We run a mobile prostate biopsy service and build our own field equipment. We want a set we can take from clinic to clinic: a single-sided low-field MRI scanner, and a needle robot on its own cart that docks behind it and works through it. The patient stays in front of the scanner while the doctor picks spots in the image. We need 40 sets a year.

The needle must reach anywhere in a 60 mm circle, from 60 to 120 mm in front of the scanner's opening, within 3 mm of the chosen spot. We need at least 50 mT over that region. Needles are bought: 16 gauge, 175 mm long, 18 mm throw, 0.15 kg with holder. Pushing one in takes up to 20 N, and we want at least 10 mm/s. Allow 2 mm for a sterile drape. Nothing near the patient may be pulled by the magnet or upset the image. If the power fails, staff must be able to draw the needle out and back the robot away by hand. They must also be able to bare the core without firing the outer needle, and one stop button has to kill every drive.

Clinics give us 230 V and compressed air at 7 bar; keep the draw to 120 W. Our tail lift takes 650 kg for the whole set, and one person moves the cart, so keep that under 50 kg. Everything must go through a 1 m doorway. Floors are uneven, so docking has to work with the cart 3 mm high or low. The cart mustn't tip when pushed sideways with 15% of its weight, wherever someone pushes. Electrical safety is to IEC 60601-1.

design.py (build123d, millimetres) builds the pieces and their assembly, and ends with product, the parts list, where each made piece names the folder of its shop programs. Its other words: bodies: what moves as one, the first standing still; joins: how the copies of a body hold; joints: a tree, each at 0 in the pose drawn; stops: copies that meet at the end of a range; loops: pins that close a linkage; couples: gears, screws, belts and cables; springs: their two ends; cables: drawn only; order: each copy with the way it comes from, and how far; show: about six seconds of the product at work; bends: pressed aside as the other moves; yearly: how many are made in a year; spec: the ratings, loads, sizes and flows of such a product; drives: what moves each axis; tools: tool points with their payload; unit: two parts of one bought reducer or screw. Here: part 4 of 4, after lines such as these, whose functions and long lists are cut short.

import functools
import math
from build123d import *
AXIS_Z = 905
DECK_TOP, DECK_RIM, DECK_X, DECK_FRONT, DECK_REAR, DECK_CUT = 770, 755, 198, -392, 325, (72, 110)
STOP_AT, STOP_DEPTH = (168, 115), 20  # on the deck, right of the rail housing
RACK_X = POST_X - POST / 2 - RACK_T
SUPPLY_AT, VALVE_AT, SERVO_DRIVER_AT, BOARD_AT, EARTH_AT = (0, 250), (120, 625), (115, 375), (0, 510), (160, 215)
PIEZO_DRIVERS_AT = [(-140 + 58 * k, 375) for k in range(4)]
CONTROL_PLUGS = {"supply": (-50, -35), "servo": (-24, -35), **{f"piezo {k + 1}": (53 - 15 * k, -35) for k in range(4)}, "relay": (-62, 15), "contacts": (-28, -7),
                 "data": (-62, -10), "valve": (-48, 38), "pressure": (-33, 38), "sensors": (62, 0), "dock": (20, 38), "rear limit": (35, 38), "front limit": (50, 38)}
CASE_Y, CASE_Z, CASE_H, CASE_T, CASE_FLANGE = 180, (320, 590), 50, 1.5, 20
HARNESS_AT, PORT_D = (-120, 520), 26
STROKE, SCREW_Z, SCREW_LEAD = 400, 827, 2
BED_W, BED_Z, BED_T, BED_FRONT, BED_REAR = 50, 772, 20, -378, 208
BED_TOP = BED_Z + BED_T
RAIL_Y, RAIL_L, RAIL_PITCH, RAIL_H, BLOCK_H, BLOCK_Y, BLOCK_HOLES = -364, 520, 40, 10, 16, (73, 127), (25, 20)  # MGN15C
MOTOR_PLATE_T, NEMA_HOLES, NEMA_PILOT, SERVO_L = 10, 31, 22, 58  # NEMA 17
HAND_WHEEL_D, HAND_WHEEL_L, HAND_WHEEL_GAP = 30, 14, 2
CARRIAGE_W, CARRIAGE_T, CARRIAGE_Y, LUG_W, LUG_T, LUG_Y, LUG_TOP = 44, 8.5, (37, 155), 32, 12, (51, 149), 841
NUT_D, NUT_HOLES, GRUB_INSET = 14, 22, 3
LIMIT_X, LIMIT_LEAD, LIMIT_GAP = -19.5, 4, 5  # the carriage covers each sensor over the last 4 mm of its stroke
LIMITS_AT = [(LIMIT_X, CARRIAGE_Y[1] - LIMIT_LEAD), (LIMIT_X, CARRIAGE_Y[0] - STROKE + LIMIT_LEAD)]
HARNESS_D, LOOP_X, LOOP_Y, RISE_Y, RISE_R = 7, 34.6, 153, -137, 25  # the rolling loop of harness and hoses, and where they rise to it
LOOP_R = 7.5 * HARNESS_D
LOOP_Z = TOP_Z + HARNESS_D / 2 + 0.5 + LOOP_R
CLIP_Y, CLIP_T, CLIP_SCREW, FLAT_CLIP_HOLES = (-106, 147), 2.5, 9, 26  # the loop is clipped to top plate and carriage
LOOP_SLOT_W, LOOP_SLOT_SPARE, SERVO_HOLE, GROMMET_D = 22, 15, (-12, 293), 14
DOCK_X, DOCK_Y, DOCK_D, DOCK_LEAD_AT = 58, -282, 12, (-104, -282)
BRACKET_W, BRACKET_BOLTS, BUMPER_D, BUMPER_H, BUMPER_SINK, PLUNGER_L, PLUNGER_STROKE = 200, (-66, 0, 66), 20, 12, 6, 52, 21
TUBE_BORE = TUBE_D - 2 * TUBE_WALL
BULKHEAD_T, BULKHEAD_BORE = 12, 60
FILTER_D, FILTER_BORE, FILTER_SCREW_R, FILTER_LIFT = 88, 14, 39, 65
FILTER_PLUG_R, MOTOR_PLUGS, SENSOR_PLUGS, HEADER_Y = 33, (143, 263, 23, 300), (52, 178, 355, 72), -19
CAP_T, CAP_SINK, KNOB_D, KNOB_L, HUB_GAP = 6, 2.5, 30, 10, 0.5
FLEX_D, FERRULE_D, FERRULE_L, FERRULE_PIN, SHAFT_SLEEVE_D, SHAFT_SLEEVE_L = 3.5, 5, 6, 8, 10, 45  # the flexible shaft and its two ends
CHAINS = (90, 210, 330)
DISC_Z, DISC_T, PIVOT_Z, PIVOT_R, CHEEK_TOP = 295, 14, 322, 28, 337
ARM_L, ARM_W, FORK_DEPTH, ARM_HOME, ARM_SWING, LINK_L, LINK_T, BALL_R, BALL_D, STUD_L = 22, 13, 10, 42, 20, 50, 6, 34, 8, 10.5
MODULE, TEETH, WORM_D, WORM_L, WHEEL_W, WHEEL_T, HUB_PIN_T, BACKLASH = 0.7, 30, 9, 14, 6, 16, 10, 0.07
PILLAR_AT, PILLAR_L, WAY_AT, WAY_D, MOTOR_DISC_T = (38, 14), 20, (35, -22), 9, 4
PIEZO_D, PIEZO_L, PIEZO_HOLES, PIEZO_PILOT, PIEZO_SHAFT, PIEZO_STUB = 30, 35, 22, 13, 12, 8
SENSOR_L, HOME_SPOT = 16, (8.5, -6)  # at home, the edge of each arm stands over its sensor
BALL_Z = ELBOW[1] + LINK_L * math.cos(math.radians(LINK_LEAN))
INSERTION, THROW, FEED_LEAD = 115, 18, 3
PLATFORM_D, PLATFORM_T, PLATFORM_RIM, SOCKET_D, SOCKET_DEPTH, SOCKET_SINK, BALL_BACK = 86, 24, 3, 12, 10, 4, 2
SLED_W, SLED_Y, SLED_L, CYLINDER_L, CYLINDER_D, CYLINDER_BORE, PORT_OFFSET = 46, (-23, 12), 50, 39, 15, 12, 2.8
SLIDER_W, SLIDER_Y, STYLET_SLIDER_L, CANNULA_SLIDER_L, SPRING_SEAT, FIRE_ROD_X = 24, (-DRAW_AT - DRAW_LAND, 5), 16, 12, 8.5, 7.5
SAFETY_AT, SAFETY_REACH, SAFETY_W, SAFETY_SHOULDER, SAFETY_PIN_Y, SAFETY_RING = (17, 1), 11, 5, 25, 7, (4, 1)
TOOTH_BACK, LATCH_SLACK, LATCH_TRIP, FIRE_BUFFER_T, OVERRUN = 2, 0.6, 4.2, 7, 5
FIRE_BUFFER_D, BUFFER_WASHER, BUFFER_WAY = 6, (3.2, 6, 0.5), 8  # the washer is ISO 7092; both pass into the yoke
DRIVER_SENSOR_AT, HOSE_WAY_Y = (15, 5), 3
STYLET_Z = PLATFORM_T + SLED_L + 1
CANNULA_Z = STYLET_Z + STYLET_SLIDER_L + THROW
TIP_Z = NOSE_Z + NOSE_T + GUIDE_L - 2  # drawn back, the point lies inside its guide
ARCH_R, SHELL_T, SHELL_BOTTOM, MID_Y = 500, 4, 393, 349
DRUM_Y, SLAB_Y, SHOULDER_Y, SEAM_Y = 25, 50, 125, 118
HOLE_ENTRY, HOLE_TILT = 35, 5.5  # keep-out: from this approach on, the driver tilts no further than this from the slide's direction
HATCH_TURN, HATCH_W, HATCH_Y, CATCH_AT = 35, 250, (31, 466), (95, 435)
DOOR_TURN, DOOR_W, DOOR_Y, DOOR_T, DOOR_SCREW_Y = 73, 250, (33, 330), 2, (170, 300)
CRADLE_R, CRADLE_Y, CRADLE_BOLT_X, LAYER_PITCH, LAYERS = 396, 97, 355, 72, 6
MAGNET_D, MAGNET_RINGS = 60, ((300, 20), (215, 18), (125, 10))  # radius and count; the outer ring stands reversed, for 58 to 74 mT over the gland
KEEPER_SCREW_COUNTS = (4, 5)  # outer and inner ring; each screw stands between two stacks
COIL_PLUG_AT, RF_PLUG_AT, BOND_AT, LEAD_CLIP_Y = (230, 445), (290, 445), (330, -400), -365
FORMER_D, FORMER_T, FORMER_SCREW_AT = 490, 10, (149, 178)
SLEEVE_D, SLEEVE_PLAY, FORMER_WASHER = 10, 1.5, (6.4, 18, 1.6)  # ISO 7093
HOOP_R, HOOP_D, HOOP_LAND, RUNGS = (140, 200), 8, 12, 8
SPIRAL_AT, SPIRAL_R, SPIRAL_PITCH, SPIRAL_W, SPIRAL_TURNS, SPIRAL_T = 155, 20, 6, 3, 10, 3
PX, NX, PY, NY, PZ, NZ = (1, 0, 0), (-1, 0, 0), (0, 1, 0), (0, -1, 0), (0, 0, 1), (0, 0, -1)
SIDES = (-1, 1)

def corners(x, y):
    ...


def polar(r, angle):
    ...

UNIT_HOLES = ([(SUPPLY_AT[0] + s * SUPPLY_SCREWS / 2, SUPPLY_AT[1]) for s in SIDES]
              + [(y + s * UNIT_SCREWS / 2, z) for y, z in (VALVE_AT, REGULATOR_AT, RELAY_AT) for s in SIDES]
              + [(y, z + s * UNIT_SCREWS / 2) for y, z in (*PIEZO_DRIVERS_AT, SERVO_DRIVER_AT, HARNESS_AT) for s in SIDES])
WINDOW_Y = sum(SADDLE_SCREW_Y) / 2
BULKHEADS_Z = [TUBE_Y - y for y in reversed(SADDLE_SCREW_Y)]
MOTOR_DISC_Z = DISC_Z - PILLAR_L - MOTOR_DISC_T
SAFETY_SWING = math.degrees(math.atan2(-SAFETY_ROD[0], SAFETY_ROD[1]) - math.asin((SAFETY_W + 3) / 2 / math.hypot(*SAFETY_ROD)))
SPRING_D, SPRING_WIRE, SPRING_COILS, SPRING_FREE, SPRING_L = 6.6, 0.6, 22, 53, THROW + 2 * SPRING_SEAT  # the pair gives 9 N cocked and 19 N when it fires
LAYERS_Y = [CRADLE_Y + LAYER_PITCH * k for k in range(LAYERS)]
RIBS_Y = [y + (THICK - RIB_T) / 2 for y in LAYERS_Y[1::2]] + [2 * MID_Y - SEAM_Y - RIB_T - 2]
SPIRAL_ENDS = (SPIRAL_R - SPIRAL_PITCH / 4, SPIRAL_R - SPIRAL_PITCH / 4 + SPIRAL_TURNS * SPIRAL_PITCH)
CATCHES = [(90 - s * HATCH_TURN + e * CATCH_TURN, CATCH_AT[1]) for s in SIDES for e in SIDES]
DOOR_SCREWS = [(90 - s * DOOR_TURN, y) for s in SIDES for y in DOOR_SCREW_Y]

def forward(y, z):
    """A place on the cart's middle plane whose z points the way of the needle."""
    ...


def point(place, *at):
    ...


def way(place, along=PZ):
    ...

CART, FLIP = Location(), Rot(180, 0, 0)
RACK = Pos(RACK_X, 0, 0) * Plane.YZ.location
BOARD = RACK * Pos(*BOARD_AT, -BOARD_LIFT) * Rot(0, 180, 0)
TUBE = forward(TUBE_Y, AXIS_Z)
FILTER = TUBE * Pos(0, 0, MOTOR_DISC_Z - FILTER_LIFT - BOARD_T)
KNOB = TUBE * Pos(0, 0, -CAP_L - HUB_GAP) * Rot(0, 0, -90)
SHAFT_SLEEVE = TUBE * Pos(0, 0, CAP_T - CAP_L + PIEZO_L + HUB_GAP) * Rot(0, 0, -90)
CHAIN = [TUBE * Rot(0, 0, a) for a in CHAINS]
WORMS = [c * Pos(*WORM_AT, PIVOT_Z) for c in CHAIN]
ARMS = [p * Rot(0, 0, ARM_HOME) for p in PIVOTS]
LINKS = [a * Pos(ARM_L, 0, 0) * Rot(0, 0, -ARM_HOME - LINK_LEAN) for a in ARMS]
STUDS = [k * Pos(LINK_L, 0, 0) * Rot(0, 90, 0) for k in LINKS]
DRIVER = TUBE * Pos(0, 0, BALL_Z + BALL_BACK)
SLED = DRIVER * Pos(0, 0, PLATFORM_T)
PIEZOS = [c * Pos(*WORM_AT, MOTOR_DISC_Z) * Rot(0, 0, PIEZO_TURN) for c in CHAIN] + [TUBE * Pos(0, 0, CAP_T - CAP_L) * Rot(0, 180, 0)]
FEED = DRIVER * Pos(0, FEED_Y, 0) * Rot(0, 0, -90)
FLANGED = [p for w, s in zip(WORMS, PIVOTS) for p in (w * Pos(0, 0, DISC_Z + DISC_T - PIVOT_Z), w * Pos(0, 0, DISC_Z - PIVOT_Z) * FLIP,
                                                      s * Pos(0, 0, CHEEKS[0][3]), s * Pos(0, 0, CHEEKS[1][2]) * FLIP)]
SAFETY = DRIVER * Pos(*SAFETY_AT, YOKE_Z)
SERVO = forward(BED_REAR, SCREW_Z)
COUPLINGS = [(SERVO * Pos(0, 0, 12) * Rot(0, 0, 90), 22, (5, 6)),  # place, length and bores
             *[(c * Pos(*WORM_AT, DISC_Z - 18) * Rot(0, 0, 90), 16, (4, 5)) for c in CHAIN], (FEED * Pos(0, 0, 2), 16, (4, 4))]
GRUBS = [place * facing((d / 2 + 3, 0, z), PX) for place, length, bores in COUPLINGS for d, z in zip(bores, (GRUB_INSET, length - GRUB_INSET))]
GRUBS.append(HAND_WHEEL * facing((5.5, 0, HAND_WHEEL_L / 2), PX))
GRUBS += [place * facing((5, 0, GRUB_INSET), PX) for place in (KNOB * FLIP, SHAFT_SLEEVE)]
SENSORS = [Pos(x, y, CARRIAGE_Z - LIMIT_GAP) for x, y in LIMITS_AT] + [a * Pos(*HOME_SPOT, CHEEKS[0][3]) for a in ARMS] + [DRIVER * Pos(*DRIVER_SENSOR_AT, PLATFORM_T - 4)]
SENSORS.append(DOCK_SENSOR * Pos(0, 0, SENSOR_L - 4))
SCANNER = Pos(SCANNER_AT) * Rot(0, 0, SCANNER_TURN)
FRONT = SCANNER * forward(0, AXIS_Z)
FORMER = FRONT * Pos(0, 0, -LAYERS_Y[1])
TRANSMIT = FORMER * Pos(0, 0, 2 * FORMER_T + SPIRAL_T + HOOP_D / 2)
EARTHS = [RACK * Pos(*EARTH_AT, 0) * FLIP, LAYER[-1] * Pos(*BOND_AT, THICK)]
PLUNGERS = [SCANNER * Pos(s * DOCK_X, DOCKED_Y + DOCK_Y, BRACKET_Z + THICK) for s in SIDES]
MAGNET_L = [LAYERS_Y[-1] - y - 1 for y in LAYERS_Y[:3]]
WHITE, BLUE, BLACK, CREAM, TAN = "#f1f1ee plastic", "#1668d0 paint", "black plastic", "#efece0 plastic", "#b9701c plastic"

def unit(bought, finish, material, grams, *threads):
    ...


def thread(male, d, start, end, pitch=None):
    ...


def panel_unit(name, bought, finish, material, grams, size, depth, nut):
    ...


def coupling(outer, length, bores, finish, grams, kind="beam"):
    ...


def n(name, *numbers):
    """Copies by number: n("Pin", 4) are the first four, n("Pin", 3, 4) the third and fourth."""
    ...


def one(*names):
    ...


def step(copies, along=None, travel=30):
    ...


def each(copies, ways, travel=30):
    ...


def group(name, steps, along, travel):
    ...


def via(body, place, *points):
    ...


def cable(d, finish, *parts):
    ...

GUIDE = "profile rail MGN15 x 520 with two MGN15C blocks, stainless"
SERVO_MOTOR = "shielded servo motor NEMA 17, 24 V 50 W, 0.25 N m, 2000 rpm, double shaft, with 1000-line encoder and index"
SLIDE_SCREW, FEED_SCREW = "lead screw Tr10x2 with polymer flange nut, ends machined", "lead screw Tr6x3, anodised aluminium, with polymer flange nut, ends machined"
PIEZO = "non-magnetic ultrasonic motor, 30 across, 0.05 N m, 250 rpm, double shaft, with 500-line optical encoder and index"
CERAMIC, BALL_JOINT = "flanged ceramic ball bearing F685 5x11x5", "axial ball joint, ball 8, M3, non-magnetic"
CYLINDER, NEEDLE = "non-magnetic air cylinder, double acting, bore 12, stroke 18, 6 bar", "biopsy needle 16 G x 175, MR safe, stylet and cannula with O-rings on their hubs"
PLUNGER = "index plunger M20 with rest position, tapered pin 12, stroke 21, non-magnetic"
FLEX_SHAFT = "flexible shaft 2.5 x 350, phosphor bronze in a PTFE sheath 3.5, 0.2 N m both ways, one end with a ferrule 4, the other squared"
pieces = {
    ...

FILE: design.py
    "Former sleeve": unit(f"spacer sleeve 6.3 x {SLEEVE_D} x {FORMER_T}", "stainless steel", "stainless steel 316", 3.8),
    "Former washer": unit("large washer M6, ISO 7093", "stainless steel", "stainless steel 316", 2.8),
    "Docking plunger": unit(PLUNGER, "stainless steel", "stainless steel 316", 85, thread(True, 20, (0, 0, 0), (0, 0, 10 - PLUNGER_L))),
    "Docking pin": unit(PLUNGER, BLACK, "stainless steel 316", 60),
    "Hand wheel": unit("knurled hand wheel 30, bore 5, with set screw", BLACK, "aluminium", 25, thread(False, 3, (HAND_WHEEL_D / 2, 0, HAND_WHEEL_L / 2), (2.5, 0, HAND_WHEEL_L / 2))),
    "Feed knob": unit("knob 30, bore 4, with set screw", WHITE, "PEEK", 14, thread(False, 3, (KNOB_D / 2, 0, GRUB_INSET), (2, 0, GRUB_INSET))),
    "Shaft sleeve": unit("sliding drive sleeve for a flexible shaft's squared end, bore 4, with set screw", "brass", "brass", 27,
                         thread(False, 3, (SHAFT_SLEEVE_D / 2, 0, GRUB_INSET), (2, 0, GRUB_INSET))),
    "Shaft ferrule": unit(FLEX_SHAFT, "brass", "brass", 2),
    "Catch screw": unit(f"shoulder screw 4 x {SAFETY_SHOULDER}, M3", "titanium", "titanium", 2, thread(True, 3, (0, 0, -SAFETY_SHOULDER), (0, 0, -SAFETY_SHOULDER - 5.5))),
    "Rung capacitor": unit("non-magnetic mica capacitor 2 kV, with copper ribbon leads", "copper", "copper", 9),
    "Elbow pin": unit("pin 4 x 14, one end knurled", "titanium", "titanium", 0.8),
    "Firing buffer": unit(f"polyurethane buffer sleeve 3 x {FIRE_BUFFER_D} x {FIRE_BUFFER_T}, 90 Shore A", "black rubber", "rubber", 0.2),
    "Buffer washer": unit("small washer M3, ISO 7092", "titanium", "titanium", 0.05),
    "Mains inlet": unit("IEC 60320 C14 inlet with switch and T2A fuses, 250 V", BLACK, "PA6", 45),
    **panel_unit("Air inlet", "bulkhead push-in air fitting 4 mm", "nickel", "brass", 25, 12, 20, 4),
    **panel_unit("Data socket", "shielded panel socket M16, 4 pins, for the scanner's computer", "nickel", "brass", 25, 16, 20, 4),
    **panel_unit("Stop button", "compact emergency stop button 22 mm, latching, two normally closed contacts, 24 V 3 A", "red plastic", "PA6", 30, 22, STOP_DEPTH, 5),
    **panel_unit("Coil socket", "shielded panel socket M22, 4 poles and earth, for the gradient coils", "nickel", "brass", 60, 22, 25, 5),
    **panel_unit("Transmit socket", "coaxial panel socket M16, type N, for the transmit coil", "nickel", "brass", 35, 16, 25, 4),
    "Optical sensor": unit("reflective optical sensor M4 x 16, 5 V 10 mA, non-magnetic", BLACK, "brass", 2, thread(True, 4, (0, 0, 0), (0, 0, -SENSOR_L))),
    "Rail": unit(GUIDE, "stainless steel", "stainless steel", 550),
    "Rail block": unit(GUIDE, "stainless steel", "stainless steel", 59,
                       *[thread(False, 3, (x, y, BLOCK_H), (x, y, BLOCK_H - 4)) for x, y in corners(BLOCK_HOLES[0] / 2, BLOCK_HOLES[1] / 2)]),
    "Slide screw": unit(SLIDE_SCREW, "stainless steel", "stainless steel 316", 270),
    "Slide nut": unit(SLIDE_SCREW, CREAM, "acetal", 4),
    "Slide coupling": coupling(18, 22, (5, 6), "aluminium", 13),
    "Servo motor": unit(SERVO_MOTOR, "black paint", "aluminium", 470, *[thread(False, 3, (x, y, 0), (x, y, -5.5)) for x, y in corners(NEMA_HOLES / 2, NEMA_HOLES / 2)]),
    "Servo shaft": unit(SERVO_MOTOR, "stainless steel", "stainless steel", 6),
    "Piezo motor": unit(PIEZO, "aluminium", "aluminium", 45, *[thread(False, 2.5, (0, s * PIEZO_HOLES / 2, 0), (0, s * PIEZO_HOLES / 2, -5)) for s in SIDES]),
    "Piezo shaft": unit(PIEZO, "brass", "brass", 3),
    "Piezo plug": unit(PIEZO, "#d8202c plastic", "PA6", 1),
    "Ceramic bearing outer": unit(CERAMIC, CREAM, "zirconia ceramic", 1.7),
    "Ceramic bearing inner": unit(CERAMIC, CREAM, "zirconia ceramic", 0.5),
    "Worm coupling": coupling(12, 16, (4, 5), "red anodised", 4),
    "Feed coupling": coupling(12, 16, (4, 4), "red anodised", 4, "rigid"),
    "Ball stud": unit(BALL_JOINT, "titanium", "titanium", 2, thread(True, 3, (0, 0, -STUD_L), (0, 0, -STUD_L - 7))),
    "Ball socket": unit(BALL_JOINT, BLACK, "PEEK", 1.5, thread(False, 3, (0, 0, BALL_BACK + SOCKET_DEPTH), (0, 0, BALL_BACK + SOCKET_DEPTH - 6.5))),
    "Feed screw": unit(FEED_SCREW, "aluminium", "aluminium", 16),
    "Feed nut": unit(FEED_SCREW, CREAM, "PEEK", 1),
    "Feed bush": unit("polymer plain bush 4 x 6 x 8", CREAM, "PEEK", 0.2),
    "Slide rod": unit("ground ceramic rod 8 h6, silicon nitride", "#202022 plastic", "ceramic", 40),
    "Firing rod": unit("ground zirconia rod 3 h6", CREAM, "zirconia ceramic", 3),
    "Air cylinder": unit(CYLINDER, TAN, "PEEK", 6, thread(True, 8, (0, 0, 0), (0, 0, 9), 1)),
    "Piston rod": unit(CYLINDER, "aluminium", "aluminium", 3, thread(True, 3, (0, 0, STYLET_Z - PLATFORM_T - CYLINDER_L), (0, 0, STYLET_Z - PLATFORM_T - CYLINDER_L + 6))),
    "Stylet": unit(NEEDLE, "titanium", "titanium", 1.5),
    "Cannula": unit(NEEDLE, "titanium", "titanium", 1.2),
    "Hub grip ring": unit(NEEDLE, "black rubber", "silicone", 0.01),
    **{f"{name} magnet": unit(f"stack of round NdFeB N48 magnets, {MAGNET_D} x {length}", "nickel", "NdFeB", round(21.2 * length))
       for name, length in zip(("Outer", "Middle", "Inner"), MAGNET_L)},
    "Hatch catch": unit("thumb screw M4 x 8 with oval knob", BLACK, "PA6", 9, thread(True, 4, (0, 0, 0), (0, 0, -8))),
}

AHEAD, BEHIND = list(NY), list(PY)
S_FRONT, S_BACK, S_RIGHT, S_LEFT = (way(SCANNER, along) for along in (NY, PY, PX, NX))
CHAIN_NUMBERS = (1, 2, 3)


def bearing(name, k):
    return [f"{name} outer-{k}", f"{name} inner-{k}"]


def piezo(k):
    return [f"Piezo motor-{k}", f"Piezo shaft-{k}", f"Piezo plug-{k}"]


bodies = {
    "frame": one("Base plate"),
    "slide screw": one("Slide screw", "Slide coupling", "Servo shaft", "Hand wheel") + n("Slide bearing inner", 2) + n("Coupling screw", 2) + ["Coupling screw-11"],
    "cartridge": one("Carriage", "Slide nut", "Saddle", "Cartridge", "Rear cap", "Filter board", "Manipulator base", "Motor disc") + n("Rail block", 2) + n("Block screw", 8)
    + n("Nut screw", 2) + n("Saddle screw", 4) + n("Bulkhead screw", 2) + n("Cartridge screw", 6) + n("Bulkhead", 2) + n("Filter standoff", 3) + n("Board screw", 7, 9)
    + n("Motor pillar", 3) + n("Pillar screw", 3) + n("Piezo motor", 4) + n("Piezo plug", 4) + n("Arm motor screw", 6) + n("Ceramic bearing outer", 12) + n("Optical sensor", 3, 5)
    + n("Sensor nut", 3, 5) + one("Cable clip", "Clip screw") + n("Feed motor screw", 2),
    "feed knob": one("Feed knob", "Shaft sleeve") + ["Piezo shaft-4"] + n("Coupling screw", 12, 13),
    **{f"worm {k}": [f"Worm-{k}", f"Worm coupling-{k}", f"Piezo shaft-{k}"] + n("Ceramic bearing inner", 4 * k - 3, 4 * k - 2) + n("Coupling screw", 2 * k + 1, 2 * k + 2)
       for k in CHAIN_NUMBERS},
    **{f"arm {k}": [f"Arm-{k}", f"Arm shaft-{k}", f"Worm wheel-{k}", f"Elbow pin-{k}"] + n("Hub pin", 2 * k - 1, 2 * k) + n("Ceramic bearing inner", 4 * k - 1, 4 * k) for k in CHAIN_NUMBERS},
    **{f"link {k}": [f"Link-{k}", f"Ball stud-{k}"] for k in CHAIN_NUMBERS},
    "platform": one("Platform", "Driver keel", "Nose plate", "Needle guide", "Guide grip ring", "Feed bearing outer", "Feed bush") + ["Optical sensor-6", "Sensor nut-6"]
    + n("Ball socket", 3) + n("Socket screw", 3) + n("Slide rod", 2) + n("Keel screw", 2) + n("Nose screw", 2),
    "feed screw": one("Feed screw", "Feed coupling", "Feed bearing inner", "Shaft ferrule") + n("Coupling screw", 9, 10),
    "sled": one("Driver sled", "Feed nut", "Air cylinder", "Firing yoke", "Latch", "Catch friction ring", "Catch screw", "Catch stop pin") + n("Firing rod", 2) + n("Latch screw", 2) + n("Feed nut screw", 2),
    "stylet": one("Stylet slider", "Piston rod", "Stylet", "Hub grip ring") + n("Draw screw, thread lock", 2) + n("Firing buffer", 2) + n("Buffer washer", 2) + n("Firing spring", 2),
    "cannula": one("Cannula slider", "Cannula") + ["Hub grip ring-2"],
    "safety catch": one("Safety catch"),
    **{f"docking pin {k}": [f"Docking pin-{k}"] for k in (1, 2)},
}

joins = [
    *[[panel, trim, "glue"] for panel, trims in (("Front panel-1", ("Left trim-1", "Right trim-1")), ("Side panel-1", ("Left trim-1", "Right trim-2"))) for trim in trims],
    ["Deck tray-1", "Deck-1", "glue"], ["Deck grommet-1", "Deck-1", "snap"], ["Case grommet-1", "Shield case-1", "snap"],
    *[[f"{name}-{k}", plate, how] for k, plate in zip((1, 2), one("Front plate", "End plate")) for name, how in (("Buffer", "glue"), ("Slide bearing outer", "press"))],
    *[[f"Slide bearing inner-{k}", "Slide screw-1", "glue"] for k in (1, 2)],  # all inner rings are slip fits, held by retaining compound
    *[[copy, "Manipulator base-1", "press"] for copy in n("Ceramic bearing outer", 12)],
    *[[f"Ceramic bearing inner-{4 * k - j}", f"{'Worm' if j > 1 else 'Arm shaft'}-{k}", "glue"] for k in CHAIN_NUMBERS for j in range(4)],
    *[[f"Hub pin-{2 * k - j}", f"{name}-{k}", "press"] for k in CHAIN_NUMBERS for j, name in enumerate(("Worm wheel", "Arm"))],
    *[[f"Hub pin-{2 * k - j}", f"Arm shaft-{k}", "press"] for k in CHAIN_NUMBERS for j in range(2)],
    *[[f"Elbow pin-{k}", f"Arm-{k}", "press"] for k in CHAIN_NUMBERS],
    ["Feed bearing outer-1", "Platform-1", "press"], ["Feed bearing inner-1", "Feed screw-1", "glue"], ["Feed bush-1", "Nose plate-1", "press"],
    *[[rod, "Platform-1", "press"] for rod in n("Slide rod", 2)],
    *[[rod, seat, "glue"] for rod in n("Firing rod", 2) for seat in one("Driver sled", "Firing yoke")], ["Catch stop pin-1", "Firing yoke-1", "glue"],
    # Needle and guide are changed for each patient. Only their O-rings grip, with 2 to 4 N each.
    ["Guide grip ring-1", "Needle guide-1", "press"], ["Guide grip ring-1", "Nose plate-1", "press"],
    ["Hub grip ring-1", "Stylet slider-1", "press"], ["Hub grip ring-2", "Cannula slider-1", "press"],
    # Each stack stands on the rear cradle and is potted in every carrier that it passes; one bond is named
    *[[magnet, "Rear cradle-1", "glue"] for name, (_, count) in zip(("Outer", "Middle", "Inner"), MAGNET_RINGS) for magnet in n(f"{name} magnet", count)],
    *[[coil, former, "glue"] for coil in n("Gradient coil", 4) for former in one("Coil former", "Ring former")],
    *[[ring, "Ring former-1", "glue"] for ring in one("Inner transmit ring", "Outer transmit ring")],
    *[[rung, ring, "solder"] for rung in n("Rung capacitor", RUNGS) for ring in one("Inner transmit ring", "Outer transmit ring")],
    # The dish is cemented; ring and wrap are held by peelable tape, so that the shell can come off
    *[[copy, "Front shell-1", "glue"] for copy in one("Wrap", "Dish", "Blue ring", "Blue arch")],
    ["Dish centre-1", "Dish-1", "glue"], ["Hole liner-1", "Dish centre-1", "glue"], ["Rear well-1", "Rear shell-1", "glue"],
    *[[copy, "Wrap-1", "glue"] for copy in one("Left band", "Right band") + n("Wrap rib", len(RIBS_Y))],
    *[[copy, "Wrap-1", "press"] for copy in n("Wrap insert", 8)],  # knurled, and set hot
]


def joint(name, kind, on, moves, place, span=None, **more):
    return {"name": name, "type": kind, "on": on, "moves": moves, "at": point(place), "axis": way(place), **({"range": span} if span else {}), **more}


joints = [
    # Without power, the hand wheel winds the slide back, and the feed knob on the rear cap the needle: it slips the motor with 0.1 N m.
    joint("approach", "slide", "frame", "cartridge", forward(WINDOW_Y, BED_TOP + RAIL_H), [0, STROKE]),
    joint("feed knob", "hinge", "cartridge", "feed knob", KNOB),
    joint("slide screw", "hinge", "frame", "slide screw", SERVO),
    # Together the arms tilt the driver up to 14 degrees, but only behind the scanner's hole, where the controller keeps it off the rail covers.
    # Past HOLE_ENTRY it holds the tilt within HOLE_TILT, by the encoders of slide and arms; at a greater tilt it moves neither the slide past there, nor the needle.
    # The driver's overhang, 0.5 N m, keeps the play of all three chains on one side, up to about 29 N on the needle.
    # Arms and worm wheels bear about 20 N across the driver's nose: the cart is not to be pushed or lifted by it.
    *[j for k, worm, arm, link in zip(CHAIN_NUMBERS, WORMS, ARMS, LINKS) for j in (
        joint(f"arm {k}", "hinge", "cartridge", f"arm {k}", arm, [-ARM_SWING, ARM_SWING]),
        joint(f"worm {k}", "hinge", "cartridge", f"worm {k}", worm),
        joint(f"elbow {k}", "hinge", f"arm {k}", f"link {k}", link))],
    joint("ball 1", "ball", "link 1", "platform", STUDS[0]),
    joint("insertion", "slide", "platform", "sled", SLED, [0, INSERTION]),
    joint("feed screw", "hinge", "platform", "feed screw", FEED),
    joint("stylet", "slide", "sled", "stylet", DRIVER * Pos(0, 0, STYLET_Z), [0, THROW]),
    # The stylet's ramp trips the latch. To take the core, the cylinder cocks, the safety catch is thumbed down, and the stylet alone goes out.
    joint("cannula", "slide", "sled", "cannula", DRIVER * Pos(0, 0, CANNULA_Z), [0, THROW], after={"stylet": THROW}, holds_by=one("Latch", "Cannula slider")),
    joint("safety catch", "hinge", "sled", "safety catch", SAFETY, [0, round(SAFETY_SWING, 1)], holds_by=one("Catch friction ring", "Safety catch")),
    # The pins fix the cart to the scanner
    *[joint(f"docking pin {k}", "slide", "frame", f"docking pin {k}", place, [-PLUNGER_STROKE, 0], holds_by=[f"Docking plunger-{k}", f"Docking pin-{k}"])
      for k, place in zip((1, 2), PLUNGERS)],
]

equipment = [
    step("Rack plate-1"), step(one("Power supply", "Air valve", "Air regulator", "Safety relay", "Servo driver", "Line filter", "Earth lug") + n("Piezo driver", 4) + n("Board standoff", 6), NX),
    step(n("Unit screw, thread lock", len(UNIT_HOLES)) + n("Service standoff", 4), PX), step(one("Controller board", "Earth lock washer"), NX),
    step(n("Board screw", 6) + one("Earth screw"), NX),
    *group("case", [step("Shield case-1"), step("Case grommet-1", NX)], NX, 70), step(n("Case screw", 4), NX)]
rear_panel = [
    step("Rear panel-1"), step(one("Mains inlet", "Air inlet", "Data socket"), PY, 50),
    step(n("Inlet screw", 2), PY), step(one("Air inlet nut", "Data socket nut") + n("Inlet nut", 2), NY, 50)]
deck = [step("Deck-1"), step(one("Stop button", "Deck grommet"), PZ, 50), step("Stop button nut-1", NZ, 50), step("Deck tray-1", NZ, 50)]
tongue = [step("Dock tongue-1"), step("Optical sensor-7", NX), step("Sensor nut-7", NX)]
slide = [
    step("Bed-1"), step(n("Optical sensor", 2), PZ), step(n("Sensor nut", 2), PZ),
    step(["Rail-1", *n("Rail block", 2)], PZ), step(n("Rail screw", 7), PZ),
    step("Carriage-1", PZ), step(n("Block screw", 8), PZ),
    *group("rear end", [step("End plate-1"), step(bearing("Slide bearing", 2), NY), step("Buffer-2", NY)], PZ, 30),
    step(one("Slide screw", "Slide nut"), NY, 170), step(n("Nut screw", 2), NY), step("Slide coupling-1", PY),
    *group("front end", [step("Front plate-1"), step(bearing("Slide bearing", 1), PY), step("Buffer-1", PY)], NY, 30), step(n("Front plate screw", 2), NY),
    *group("servo", [step("Servo plate-1"), step(one("Servo motor", "Servo shaft"), PY), step(n("Servo screw", 4), NY), step("Hand wheel-1", PY), step("Coupling screw-11", PZ)], PY, 30),
    step(n("Plate screw", 4), NZ), step(n("Coupling screw", 2), PZ), step("Cable clip-1", PX), step("Clip screw-1", PX)]
yoke = [step("Firing yoke-1"), step("Catch stop pin-1", NY), step("Safety catch-1", PY), step("Catch friction ring-1", PY), step("Catch screw-1", PY)]
firing = [
    step("Driver sled-1"), step(one("Air cylinder", "Piston rod"), PY, 60), step("Stylet slider-1", NY), step(n("Firing rod", 2), NY),
    step(n("Firing spring", 2), NY, 80), step("Cannula slider-1", NY, 50),
    *[s for k in (1, 2) for s in group(f"draw screw {k}", [step(f"Draw screw, thread lock-{k}"), *each([f"Buffer washer-{k}", f"Firing buffer-{k}"], [PY, PY], 50)], NY, 50)],
    *group("yoke", yoke, NY, 30), step("Latch-1", NX), step(n("Latch screw", 2), NX), step(one("Feed screw", "Feed nut"), PY, 265), step(n("Feed nut screw", 2), PY)]
driver = [
    step("Platform-1"), step(bearing("Feed bearing", 1), NY), step("Optical sensor-6", PY), step("Sensor nut-6", PY),
    *[s for k in CHAIN_NUMBERS for s in group(f"link {k}", [step(f"Link-{k}"), step([f"Ball stud-{k}", f"Ball socket-{k}"], way(STUDS[k - 1]))], PY, 30)],
    step(n("Socket screw", 3), NY), *group("sled", firing, NY, 30), step(n("Slide rod", 2), NY, 265),
    step("Driver keel-1", NY, 265), step(n("Keel screw", 2), PY, 40),
    *group("flexible shaft", [step("Feed coupling-1"), step("Shaft ferrule-1", PY), step("Coupling screw-9", NZ)], PY, 30), step("Coupling screw-10", NZ),
    *group("nose", [step("Nose plate-1"), step("Feed bush-1", PY)], NY, 30), step(n("Nose screw", 2), NY)]
manipulator = [
    step("Manipulator base-1"),
    *[step(bearing("Ceramic bearing", k + 1), way(place), 7) for k, place in enumerate(FLANGED)],
    step(n("Worm", 3), NY, 50), step(n("Worm coupling", 3), PY),
    *[s for k, arm in zip(CHAIN_NUMBERS, ARMS) for s in (
        step(f"Worm wheel-{k}", way(CHAIN[k - 1], PX)), step(f"Arm-{k}", NY), step(f"Arm shaft-{k}", way(arm, NZ), 45),
        step(n("Hub pin", 2 * k - 1, 2 * k), way(arm, NY), 14), step(f"Optical sensor-{k + 2}", way(arm, NZ), 10), step(f"Sensor nut-{k + 2}", way(arm, NZ), 12))],
    step(n("Motor pillar", 3), PY),
    *group("arm motors", [step("Motor disc-1"), *[step(piezo(k), PY) for k in CHAIN_NUMBERS], step(n("Arm motor screw", 6), NY)], PY, 30),
    step(n("Pillar screw", 3), PY), *each(n("Coupling screw", 3, 8), [way(place) for place in GRUBS[2:8]]),
    step(n("Filter standoff", 3), PY), step("Filter board-1", PY), step(n("Board screw", 7, 9), PY),  # its leads are plugged in here, on the bench
    *group("driver", driver, NY, 30), *each(n("Elbow pin", 3), [way(link) for link in LINKS], 16)]
rear_cap = [
    step("Rear cap-1"), step(piezo(4), NY, 50), step(n("Feed motor screw", 2), PY),
    step("Feed knob-1", PY), step("Coupling screw-12", NZ), step("Shaft sleeve-1", NY), step("Coupling screw-13", NZ)]
cartridge = [
    step("Cartridge-1"), step("Bulkhead-2", PY, 140), step("Bulkhead-1", PY, 70), step("Saddle-1", NZ), step(n("Bulkhead screw", 2), NZ),
    *group("manipulator", manipulator, NY, 130),
    *group("rear cap", rear_cap, PY, 70),  # the motor is plugged in first; the flexible shaft is led into its sleeve through the cable window
    *each(n("Cartridge screw", 6), [way(c, PX) for c in CHAIN * 2])]
coils = [
    step("Coil former-1"), step(n("Gradient coil", 4), S_FRONT), step("Ring former-1", S_FRONT), step(one("Inner transmit ring", "Outer transmit ring"), S_FRONT),
    step(n("Rung capacitor", RUNGS), S_FRONT)]


def stacked(name, k):
    return [step(n("Layer spacer", 4 * k - 3, 4 * k), S_FRONT, 430), step(name, S_FRONT, 380)]


# The layers are set in line on plugs in three of their bores before the nuts are drawn tight. Each stack is then run in by a screw jig through a guide tube.
magnet = [
    step("Rear cradle-1"), step("Dock bracket-1", S_BACK), step(n("Bracket bolt", 3), S_FRONT, 50),
    *each(["Earth lug-2", "Earth lock washer-2", "Earth screw-2"], [S_FRONT] * 3), step(n("Tie rod", 4), S_BACK, 460), step(n("Tie nut", 5, 8), S_BACK),
    *stacked("Magnet carrier-3", 5), *stacked("Magnet carrier-2", 4), *stacked("Magnet carrier-1", 3), step("Cable clip-2", S_FRONT), step("Clip screw-2", S_FRONT),
    *stacked("Step carrier-1", 2), *stacked("Front cradle-1", 1), step(n("Tie nut", 4), S_FRONT),
    *[step(n(f"{name} magnet", count), S_FRONT, 420) for name, (_, count) in zip(("Outer", "Middle", "Inner"), MAGNET_RINGS)],
    step(one("Outer keeper", "Inner keeper"), S_FRONT, 170), step(n("Keeper screw", sum(KEEPER_SCREW_COUNTS)), S_FRONT),
    *group("coils", coils, S_FRONT, 100), *[step(n(f"Former {name}", 4), S_FRONT) for name in ("sleeve", "washer", "screw")]]
rear_shell = [
    step("Rear shell-1"), step("Rear well-1", S_FRONT, 60), step(one("Coil socket", "Transmit socket"), S_BACK), step(one("Coil socket nut", "Transmit socket nut"), S_FRONT)]
wrap = [
    step("Wrap-1"), *each(n("Wrap rib", len(RIBS_Y)), [NZ] * len(RIBS_Y), 1000), *each(n("Wrap insert", 8), [way(FRONT, (*polar(1, a), 0)) for a, _ in CATCHES + DOOR_SCREWS]),
    *each(one("Left band", "Right band"), [way(FRONT, (s, 0.5, 0)) for s in SIDES])]
scanner = [
    step("Chassis-1"), *group("magnet", magnet, PZ, 50), step(n("Cradle bolt", 4), NZ, 50), step("Under box-1", NZ, 60), step(n("Box screw", 4), NZ),
    *[step([f"Scanner caster {name}-{k}" for name in ("fork", "wheel", "tyre")], NZ) for k in range(1, 5)],
    step(n("Skirt standoff", 8), PZ), *each(n("Plinth end", 2) + n("Plinth side", 2), [S_FRONT, S_BACK, S_RIGHT, S_LEFT], 150), step(n("Skirt screw", 8), PZ),
    step(n("Front standoff", 4), S_FRONT), step(n("Rear standoff", 4), S_BACK), *each(n("Wrap standoff", 2), [S_LEFT, S_RIGHT]),
    *group("wrap", wrap, PZ, 1000), *each(n("Wrap screw", 2), [S_LEFT, S_RIGHT]),
    step("Front shell-1", S_FRONT, 120), step(n("Shell screw", 4), S_FRONT), step(one("Blue ring", "Blue arch"), S_FRONT), step("Dish-1", S_FRONT, 160),
    *group("rear shell", rear_shell, S_BACK, 320), step(n("Shell screw", 5, 8), S_BACK),
    *group("liner", [step("Dish centre-1"), step("Hole liner-1", S_BACK)], S_FRONT, 490),
    step(n("Dock bumper", 2), PZ), step(n("Bumper screw", 2), PZ),
    *[s for k in (1, 2) for s in group(f"plunger {k}", [step([f"Docking plunger-{k}", f"Docking pin-{k}"]), step(f"Plunger nut-{k}", PZ, 60)], NZ, 50)],
    *each(n("Hatch", 2) + n("Side door", 2), [way(FRONT, (*polar(1, 90 - s * a), 0)) for a in (HATCH_TURN, DOOR_TURN) for s in SIDES], 80),
    *each(n("Hatch catch", 4) + n("Door screw", 4), [way(FRONT, (*polar(1, a), 0)) for a, _ in CATCHES + DOOR_SCREWS])]
order = [
    step("Base plate-1"), step(n("Post", 4) + n("Plinth standoff", 4), PZ), step(n("Post bolt", 4), NZ, 40),
    *[step([f"Cart caster {name}-{k}" for name in ("fork", "wheel", "tyre")], NZ, 40) for k in range(1, 5)],
    step("Cart plinth-1", PZ, 620), step(n("Plinth screw", 4), PZ),
    *group("equipment", equipment, PZ, 530), step(n("Rack screw", 4), NX),
    step("Top plate-1", PZ), step(n("Post screw", 4) + n("Deck standoff", 6) + n("Cover standoff", 4), PZ), step("Flat cable clip-1", PZ), step(n("Clip screw", 3, 4), PZ),
    *each(n("Left trim", 2) + n("Right trim", 2), [(-1, -1, 0), (1, 1, 0), (1, -1, 0), (-1, 1, 0)]), step(n("Trim screw", 4), NY), step(n("Trim screw", 5, 8), PY),
    *each(one("Service panel", "Side panel", "Front panel"), [PX, NX, NY]), step(n("Service screw", 4), PX),
    *group("rear panel", rear_panel, PY, 60), step(n("Panel screw", 4), PY),
    *group("deck", deck, PZ, 70), step(n("Deck screw", 6), PZ), step(n("Riser", 4), PZ, 70),
    *group("slide", slide, PZ, 30), step(n("Bed screw", 4), PZ, 90), *group("tongue", tongue, NZ, 50), step(n("Tongue screw", 4), NZ, 50),
    *group("cartridge", cartridge, PZ, 40), step(n("Saddle screw", 2), NX), step(n("Saddle screw", 3, 4), PX),
    *each(n("Slot strip", 2), [NX, PX]), step(n("Strip screw", 2), NX), step(n("Strip screw", 3, 4), PX),
    {"put": ["Rail cover-1"], "path": [[29, 0, 4.5], [0, 0, 200]]}, step("Rail cover-2", (-1, 0, 0.15), 60), step(n("Cover screw", 4), PZ),
    step(one("Stylet", "Cannula") + n("Hub grip ring", 2), PZ), *group("guide", [step("Needle guide-1"), step("Guide grip ring-1", PY)], NY, 40),
    *group("scanner", scanner, S_RIGHT, 300)]

# Supply rails
#   230 V 2 A: mains inlet with switch and fuses, to the power supply; the earth wires of inlet and supply share a screw on the rack plate that holds nothing else.
#   24 V 8 A: power supply to the controller board, which fuses it.
#   24 V 6 A, switched: through the board's soft-start transistor, then through both contacts of the safety relay. Each of the stop button's two contacts drops one.
#     The transistor lets go when the monitor contact or the watchdog does, and ramps up again only on the operator's command, with the contacts already shut.
#   120 V 40 kHz, two phases a motor: from the ultrasonic motors' drivers, in screened 300 V cores of the harness that pass the filter board by.
#   5 V 0.5 A: converter on the controller board, for its logic, the limit and dock sensors and the filter board.
#   Air 6 bar: air inlet to the regulator, then to the valve.
# Loads
#   Servo motor and encoder, 4 A peak: servo driver, which takes at most 2 A from its supply, by the servo cable. Its screw locks itself, so it has no brake.
#   Four ultrasonic motors, 0.4 A each at 24 V: a driver each, by line filter, harness and a drive lead each. They hold when off. Their encoders: a lead each to the filter board.
#   Air cylinder: two hoses from the valve, whose coils take 65 mA each from a transistor on the switched rail. With both off it vents both sides, and seals and latch hold the needle.
#   Pressure switch: a lead to an input; under 5 bar the gun is not fired.
#   Home sensors of the three arms and of the sled: a lead each to the filter board, then harness and line filter to four inputs. Home is the first index pulse past the sensor's edge.
#   The sled's sensor gives its home place only, and does not see cocking or firing
#   Two limit sensors and the dock sensor: a lead each to an input. Stop button: a four-core lead to the safety relay.
#   The drivers share one RS-485 bus; a second one goes to the data socket.
#   The two pairs of gradient coils end at the coil socket, whose fifth pole earths the scanner's frame; the transmit coil ends at its own socket. Their amplifiers stand in a rack of their own.
SHEATH, LEAD, HOSE = "black rubber", "#d8202c plastic", "white plastic"
FILTER_RIM = (FILTER_D + TUBE_BORE) / 4


def fixed(*points):
    return via("frame", CART, *points)


def racked(*points):
    return via("frame", RACK, *points)


def from_board(name, dx, dy):
    x, y = CONTROL_PLUGS[name]
    return via("frame", BOARD, (x, y, 7), (x, y, 14), (x + 4 * dx, y + 4 * dy, 24), (x + 14 * dx, y + 14 * dy, 28))


def into_case(z):
    """Round the rear edge of the shield case, from the middle of the column."""
    return fixed((36, 192, z), (52, 198, z), (66, 184, z))


def rolling_loop(x, start=180):
    """Up through the top plate and under its clip, back along its shelf, and round through the deck's slot into the carriage's clip.
    At full stroke 59 mm of the lower run still lie straight."""
    low, high, inward = LOOP_Z - LOOP_R, LOOP_Z + LOOP_R, (BED_W - CARRIAGE_W) / 2
    rise = [(x, RISE_Y + RISE_R + polar(RISE_R, a)[0], low - RISE_R + polar(RISE_R, a)[1]) for a in range(start, 89, -30)]
    loop = [(x - inward * share, LOOP_Y + polar(LOOP_R, a)[0], LOOP_Z + polar(LOOP_R, a)[1]) for a, share in zip(range(-90, 91, 30), (0, 0, 0, 0, 0, 0.4, 1))]
    return (fixed(*rise, (x, CLIP_Y[0], low), (x, CLIP_Y[0] + 12, low), (x, LOOP_Y - 28, low), *loop[:4])
            + via("cartridge", CART, *loop[4:], (x - inward, CLIP_Y[1], high), (x - inward, CLIP_Y[1] - 6, high)))


def in_tube(*points):
    """The points are (radius, angle, z) in the cartridge."""
    return via("cartridge", TUBE, *[(*polar(r, a), z) for r, a, z in points])


def past_filter(angle, *turns):
    """Out of the harness's end, behind the filter board, and round its rim."""
    back, rim = MOTOR_DISC_Z - FILTER_LIFT, FILTER_RIM
    return in_tube((21, 268, back - 20), *[(r, a, back - 16) for r, a in turns], (rim - 3, angle, back - 13), (rim, angle, back - 4), (rim, angle, back + 6))


def from_filter(angle, *points):
    return via("cartridge", FILTER, (*polar(FILTER_PLUG_R, angle), 6), (*polar(FILTER_PLUG_R, angle), 12)) + in_tube(*points)


def through_base(chain, inward, aside=0):
    r, angle = math.hypot(*WAY_AT) - inward, chain + aside + math.degrees(math.atan2(WAY_AT[1], WAY_AT[0]))
    return [(r, angle, z) for z in (MOTOR_DISC_Z - 25, MOTOR_DISC_Z, DISC_Z + DISC_T)]


def to_feed_motor(aside, x):
    """Back through both bulkheads, with half a turn of slack on the tube's floor, so that the rear cap comes off."""
    return (in_tube((26, aside - 5, 168), *[(26, aside, z - BULKHEAD_T / 2) for z in reversed(BULKHEADS_Z)], *[(r, a, 32 - aside / 2) for r, a in ((33, -25), (40, -60), (40, -110), (30, -155))])
            + via("cartridge", PIEZOS[3], (x, 0, -PIEZO_L - 5), (x, 0, 3 - PIEZO_L)))


def air_hose(side):
    x, (y, z) = 31 + 1.55 * side, VALVE_AT
    coil = [(*polar(15, 90 * (k + 1 - side)), 140 + 5 * k) for k in range(9)]  # slack for the insertion
    return cable(3, HOSE, racked((y + 8 * side, z + 14, -9), (y + 8 * side, z + 30, -9)), fixed((70, y - 40, 675 + 3 * side), (x, -90, LOOP_Z - LOOP_R - 2 * RISE_R)), rolling_loop(x, 270),
                 via("cartridge", CART, (x - 6, 129, 822), (15, 115 - 2 * side, 823.5), (7, 109 - 2 * side, 834), (1.6 * side - 1, 107, 850), (2.5 * side, 103, 877), (3.3 * side, 90, 899)),
                 via("cartridge", TUBE, (3.3 * side, 0, 112), (3.3 * side, 0, 124), *coil, (3.3 * side, 0, 197), (3.3 * side, 0, 210), (3.3 * side, 0, DISC_Z + DISC_T + 5)),
                 via("platform", DRIVER, (PORT_OFFSET * side, HOSE_WAY_Y, -PIEZO_L), (PORT_OFFSET * side, HOSE_WAY_Y, 0)), via("sled", SLED, (PORT_OFFSET * side, 0, -5), (PORT_OFFSET * side, 0, 1)))


def behind_former(*points):
    """The points are (radius, angle, z) on the coil former."""
    return via("frame", FORMER, *[(*polar(r, a), z) for r, a, z in points])


def to_socket(x, z, at):
    """Back under the carriers, and through the rear cradle's window."""
    plug = (at[0], at[1] - AXIS_Z)
    return via("frame", FRONT, (x, -410, z), (x, -448, z - 40), (x + 120, -455, -380), (min(plug[0], 250), plug[1], -480), (*plug, -590), (*plug, SLAB_Y + 25 - 2 * MID_Y))


def gradient_lead(k, *turns):
    """From a coil's inner end, round to the bottom, and down between two magnets through the clip."""
    r, x, high = SPIRAL_AT - SPIRAL_ENDS[0], 3.4 * (k % 2) - 1.7, 7 + 4 * (k // 2) - LAYER_PITCH
    return cable(3, SHEATH, behind_former((r, 90 * k, FORMER_T), (r, 90 * k, -12), *[(r - 4 * k, a, -34) for a in turns]),
                 via("frame", FORMER, (x, -160, -43), (x, -185, -46), (x, LEAD_CLIP_Y + 40, high), (x, LEAD_CLIP_Y, high)),
                 to_socket(x, high - LAYERS_Y[1], (COIL_PLUG_AT[0] + 3 * k - 4.5, COIL_PLUG_AT[1])))


def gradient_link(k):
    """Joins the outer ends of two opposite coils."""
    r, a, z = SPIRAL_AT - SPIRAL_ENDS[1], 90 * k, -20 - 5 * k
    return cable(3, SHEATH, behind_former((r, a, FORMER_T), (r, a, -4), *[(95, a + t, z) for t in (25, 60, 90, 120, 155)], (r, a + 180, -4), (r, a + 180, FORMER_T)))


PORT_X, (PORT_Y, PORT_Z) = RACK_X - CASE_H, HARNESS_AT
cables = [
    *[cable(2.5, colour, fixed((x, 185, 248), (x, 168, 248), (45, 140 + x, z), (80, 118, z), (82, 99.5, z))) for colour, x, z in (("brown plastic", 6, 270), ("blue plastic", -6, 260))],
    cable(2.5, "green plastic", fixed((0, 185, 228), (0, 170, 226), (60, 150, 215)), racked((EARTH_AT[0] - 14, EARTH_AT[1], -12), (EARTH_AT[0] - 4, EARTH_AT[1], -1))),
    cable(2.5, "green plastic", racked((99.5, 250, -22), (120, 250, -22), (150, 240, -14), (EARTH_AT[0], EARTH_AT[1] + 4, -1))),
    cable(4, SHEATH, racked((99.5, 288, -25), (160, 290, -30), (196, 315, -38), (194, 350, -38), (165, 385, -38), (100, 430, -38)), from_board("supply", 0, -1)[::-1]),
    cable(4, SHEATH, from_board("servo", 0, -1), racked((50, 440, -30), (85, 428, -16), (92, 410, -14))),
    *[cable(3, SHEATH, from_board(f"piezo {k + 1}", 0, -1), racked((y + 15, 436 - 2 * k, -22), (y + 12, z + 35, -11))) for k, (y, z) in enumerate(PIEZO_DRIVERS_AT)],
    *[cable(3, SHEATH, racked((y - 12, z + 35, -11), (y - 12, z + 50, -11), (PORT_Y - 12 + 8 * k, 468 - 3 * k, -10), (PORT_Y - 12 + 8 * k, PORT_Z - 35, -10))) for k, (y, z) in enumerate(PIEZO_DRIVERS_AT)],
    cable(3, SHEATH, from_board("sensors", 1, 0), racked((PORT_Y + 32, PORT_Z - 10, -24), (PORT_Y + 20, PORT_Z - 10, -15))),
    cable(4, SHEATH, fixed((STOP_AT[0] - 11, STOP_AT[1], DECK_TOP + 4 - STOP_DEPTH), (130, 114, 752), (92, 110, 738), (62, 100, 716), (56, 70, 688), (66, -20, 690)), racked((-45, 676, -14), (-45, 658, -12))),
    *[cable(d, SHEATH, racked((y, 625, -23), (y + 4, 622, -38), (y + 40, z, -44), (150, z, -42), (192, z - 10, -40), (196, z - 50, -40), (176, z - 75, -40), (110, z - 80, -40)), from_board(name, -1, 0)[::-1])
      for d, name, y, z in ((3, "relay", -50, 606), (4, "contacts", -35, 599))],
    cable(2.5, SHEATH, racked((55, 645, -24), (80, 645, -26), (165, 630, -28), (194, 604, -33), (184, 578, -42), (70, 578, -42)), from_board("pressure", 0, 1)[::-1]),
    cable(3, SHEATH, fixed((20, 205, 480), (20, 192, 481), (25, 184, 492)), into_case(500), from_board("data", -1, 0)[::-1]),
    cable(2.5, SHEATH, racked((155, 618, -9), (180, 612, -15), (194, 592, -28), (182, 570, -38), (80, 570, -38)), from_board("valve", 0, 1)[::-1]),
    cable(4, HOSE, fixed((-40, 205, 560), (-40, 185, 562), (-25, 110, 610), (15, 35, 636), (50, 25, 636), (RACK_X - 32, 25, 636))),
    cable(4, HOSE, racked((55, 628, -9), (85, 628, -9))),
    cable(5, SHEATH, racked((155, 360, -14), (175, 360, -16)), fixed((72, 197, 362), (45, 192, 370), (0, 140, 450), (-45, 125, 660), (-45, 135, 715), (-45, 175, 745), (-34, 228, 757),
          (-16, 262, 758), (-12, 278, 758), (-12, 289.3, 762.7), (SERVO_HOLE[0], SERVO_HOLE[1] + 1, 774), (-13, 298, 790), (-14, 296, 805), (-15, 282, 811), (-15, BED_REAR + SERVO_L, 811))),
    *[cable(2, SHEATH, fixed(*start, (25, PORT_Y + 7, PORT_Z + 25 + dz), (PORT_X - 12, PORT_Y + 7, PORT_Z + dz), (PORT_X + 2, PORT_Y + 7, PORT_Z + dz),
                             (66, PORT_Y + 22, PORT_Z + 12 + dz), (66, -60, 568 + dz)), from_board(name, 0, 1)[::-1])
      for name, dz, start in (
          ("rear limit", 5, [point(SENSORS[0], 0, 0, -SENSOR_L), (*LIMITS_AT[0], DECK_TOP), (LIMIT_X, 149, 745), (-22, 130, 705)]),
          ("front limit", -5, [point(SENSORS[1], 0, 0, -SENSOR_L), (*LIMITS_AT[1], DECK_TOP), (-21, -357, 763), (-28, -350, 760), (-42, -330, 760), (-42, -245, 760), (-35, -200, 745), (-30, -140, 720), (-20, -125, 680)]),
          ("dock", 0, [point(SENSORS[6], 0, 0, -SENSOR_L), (-96, DOCK_Y, 744), (*DOCK_LEAD_AT, 752), (-103, -279, 759), (-98, -270, 761), (-72, -240, 761), (-45, -200, 745), (-36, -140, 720), (-26, -125, 680)]))],
    # The harness is a continuous-flex cable. It has a spare turn behind the filter board, so that the manipulator comes out of the tube with all its plugs.
    cable(HARNESS_D, SHEATH, fixed((RACK_X - 25, PORT_Y, PORT_Z), (60.3, PORT_Y, PORT_Z), (44.4, PORT_Y, PORT_Z + 6.6), (37.8, PORT_Y, PORT_Z + 22.5), (37.8, RISE_Y, 670)), rolling_loop(37.8),
          via("cartridge", CART, (32, 124, 821.5), (21, 107, 823), (10, 99, 834), (5.5, 96, 850), (2, 90, 872), (0, 72, 885)),
          in_tube((21, 272, 128), (29, 300, 143), *[(36, 345 + 45 * k, 149 + 3 * k) for k in range(6)], (30, 245, 171), (21, 268, 186)), via("cartridge", FILTER, (0, HEADER_Y, -2))),
    *[air_hose(s) for s in SIDES],
    # The flexible shaft ends beside the plane of the three balls, where the platform's tilt hardly moves it.
    cable(FLEX_D, HOSE, via("feed knob", SHAFT_SLEEVE, (0, 0, SHAFT_SLEEVE_L)), via("cartridge", TUBE, (0, 0, 100), (0, 0, MOTOR_DISC_Z - FILTER_LIFT), (0, -2, MOTOR_DISC_Z), (0, -5, DISC_Z + DISC_T)),
          via("feed screw", COUPLINGS[4][0], (0, 0, -FERRULE_L - 4), (0, 0, -FERRULE_L))),
    *[cable(2, LEAD, from_filter(angle), via("cartridge", place, (17.5, 0, -PIEZO_L - 5), (17.5, 0, 3 - PIEZO_L))) for angle, place in zip(MOTOR_PLUGS, PIEZOS[:3])],
    *[cable(2.5, LEAD, past_filter(angle, *turns), via("cartridge", place, (23, 0, -PIEZO_L - 5), (22.5, 0, 3 - PIEZO_L)))
      for angle, turns, place in zip(MOTOR_PLUGS, ([(27, 240), (31, 200), (35, 165)], [(30, 266)], [(27, 300), (31, 335), (35, 0)]), PIEZOS[:3])],
    cable(2, LEAD, from_filter(MOTOR_PLUGS[3], (40, 306, 224), (FILTER_RIM, 312, 215), (FILTER_RIM, 312, 202), (43, 316, 192), (32, 335, 183)), to_feed_motor(4, 17.5)),
    cable(2.5, LEAD, past_filter(MOTOR_PLUGS[3])[:1], in_tube((24, 295, 187), (25, 325, 181)), to_feed_motor(-4, 22.5)),
    *[cable(1.5, HOSE, from_filter(angle, *through_base(chain, -2)), via("cartridge", sensor, (-6.2, 12.6, -SENSOR_L - 4), (-2.4, 5, -SENSOR_L - 7.5), (-0.7, 1.5, -SENSOR_L - 5.9), (0, 0, -SENSOR_L - 2), (0, 0, -SENSOR_L)))
      for angle, chain, sensor in zip(SENSOR_PLUGS, CHAINS, SENSORS[2:])],
    cable(1.5, HOSE, from_filter(SENSOR_PLUGS[3], *through_base(CHAINS[0], 2), (33, 50, 325), (30, 25, 350)), via("platform", SENSORS[5], (0, 0, -SENSOR_L - 14), (0, 0, -SENSOR_L))),
    *[gradient_lead(k, *turns) for k, turns in enumerate(((-15, -45, -72), (75, 35, -5, -45, -72), (195, 225, 252), ()))], gradient_link(0), gradient_link(1),
    cable(4, SHEATH, via("frame", TRANSMIT, (0, -HOOP_R[1] - HOOP_D / 2, HOOP_D / 2), (0, -230, HOOP_D / 2), (0, -270, 0)), to_socket(0, 26 - LAYERS_Y[1], RF_PLUG_AT)),
    cable(4, "green plastic", via("frame", EARTHS[1], (-4, 0, 1), (-20, -4, 8), (-60, -25, 18), (-95, -48, 5)),
          via("frame", FRONT, (COIL_PLUG_AT[0], COIL_PLUG_AT[1] + 6 - AXIS_Z, -490), (COIL_PLUG_AT[0], COIL_PLUG_AT[1] + 6 - AXIS_Z, SLAB_Y + 25 - 2 * MID_Y))),
]


def aim(tilt, toward):
    """The arms' angles that tilt the needle so far, toward that side: 0 is +x, 90 is up."""
    angles = {}
    for k, chain in zip(CHAIN_NUMBERS, CHAINS):
        out, ahead = BALL_R - PIVOT_R, BALL_Z - PIVOT_Z - polar(BALL_R, chain - toward)[0] * math.sin(math.radians(tilt))
        span = math.hypot(out, ahead)
        swing = math.atan2(out, ahead) + math.acos((ARM_L ** 2 + span ** 2 - LINK_L ** 2) / (2 * ARM_L * span))
        angles[f"arm {k}"] = round(math.degrees(swing) - ARM_HOME, 1)
    return angles


SHOW_TILT = HOLE_TILT - 0.5

product = {
    "name": "MRI-compatible prostate biopsy robot with its scanner",
    "yearly": 40,
    "pieces": pieces, "bodies": bodies, "joins": joins, "joints": joints,

    "loops": [{"type": "ball", "between": [f"link {k}", "platform"], "at": point(STUDS[k - 1]), "axis": way(STUDS[k - 1])} for k in (2, 3)],
    "couples": [
        {"follows": "slide screw", "drive": "approach", "ratio": -360 / SCREW_LEAD, "between": one("Slide screw", "Slide nut"), "unit": True},
        *[{"follows": f"worm {k}", "drive": f"arm {k}", "ratio": -TEETH, "between": [f"Worm-{k}", f"Worm wheel-{k}"]} for k in CHAIN_NUMBERS],
        {"follows": "feed screw", "drive": "insertion", "ratio": -360 / FEED_LEAD, "between": one("Feed screw", "Feed nut"), "unit": True},
        {"follows": "feed knob", "drive": "feed screw", "ratio": 1, "cable": True}],
    "stops": [{"joint": name, "at": at, "between": between} for name, at, between in (
        ("approach", 0, ["Carriage-1", "Buffer-2"]), ("approach", STROKE, ["Carriage-1", "Buffer-1"]),
        ("insertion", 0, one("Driver sled", "Platform")), ("insertion", INSERTION, one("Firing yoke", "Nose plate")),
        ("stylet", 0, one("Piston rod", "Air cylinder")), ("stylet", THROW, one("Piston rod", "Air cylinder")),
        ("cannula", 0, one("Cannula slider", "Stylet slider")), ("cannula", THROW, one("Cannula slider", "Firing buffer")),
        ("safety catch", 0, one("Safety catch", "Catch stop pin")), ("safety catch", round(SAFETY_SWING, 1), ["Safety catch-1", "Firing rod-2"]),
        *[(f"docking pin {k}", at, [f"Docking pin-{k}", f"Docking plunger-{k}"]) for k in (1, 2) for at in (-PLUNGER_STROKE, 0)])],
    "bends": [one("Latch", "Stylet slider"), one("Latch", "Cannula slider")],
    "springs": [{"copy": f"Firing spring-{k}", "from": ["stylet", point(DRIVER, s * FIRE_ROD_X, 0, CANNULA_Z + SPRING_SEAT - SPRING_L)],
                 "to": ["cannula", point(DRIVER, s * FIRE_ROD_X, 0, CANNULA_Z + SPRING_SEAT)]} for k, s in zip((1, 2), SIDES)],
    # Ratings: motor torque times ratio, at an efficiency of 0.3 in the slide's screw, 0.4 in the worms and 0.45 in the feed screw; the cylinder at 6 bar, less its seals.
    # Springs and latch take up to 33 N of it, which leaves the stylet 23 N for the tissue.
    "drives": [
        {"joint": "approach", "by": one("Servo motor", "Servo shaft"), "rated": 200, "peak": 350, "speed": 25},
        *[{"joint": f"arm {k}", "by": piezo(k)[:2], "rated": 0.6, "peak": 1.2, "speed": 15} for k in CHAIN_NUMBERS],
        {"joint": "insertion", "by": piezo(4)[:2], "rated": 45, "peak": 90, "speed": 12},
        {"joint": "stylet", "by": one("Air cylinder", "Piston rod"), "rated": 56, "peak": 67, "speed": 500}],
    "tools": [{"on": "Stylet-1", "at": point(DRIVER, 0, 0, TIP_Z - 5), "payload_kg": 0.15}],
    "cables": cables, "order": order,
    "show": [
        {"move": {"approach": 380}, "seconds": 1.5},
        {"move": aim(SHOW_TILT, 245), "seconds": 0.7},
        {"move": aim(SHOW_TILT, 110), "seconds": 0.7},
        {"move": {"insertion": 110}, "seconds": 1},
        {"move": {"stylet": THROW}, "seconds": 0.3},
        {"move": {"cannula": THROW}, "seconds": 0.1},
        {"move": {"insertion": 0}, "seconds": 0.7},
        {"move": {"approach": 0, "arm 1": 0, "arm 2": 0, "arm 3": 0, "stylet": 0, "cannula": 0}, "seconds": 1.2}],
    "spec": {"grams": 551000, "volts": 230, "watts": 120,
             "keep_out": {"of": "Hole liner-1", "while": {"approach": [HOLE_ENTRY, STROKE]}, "body": "platform", "most_tilt": HOLE_TILT}},
}
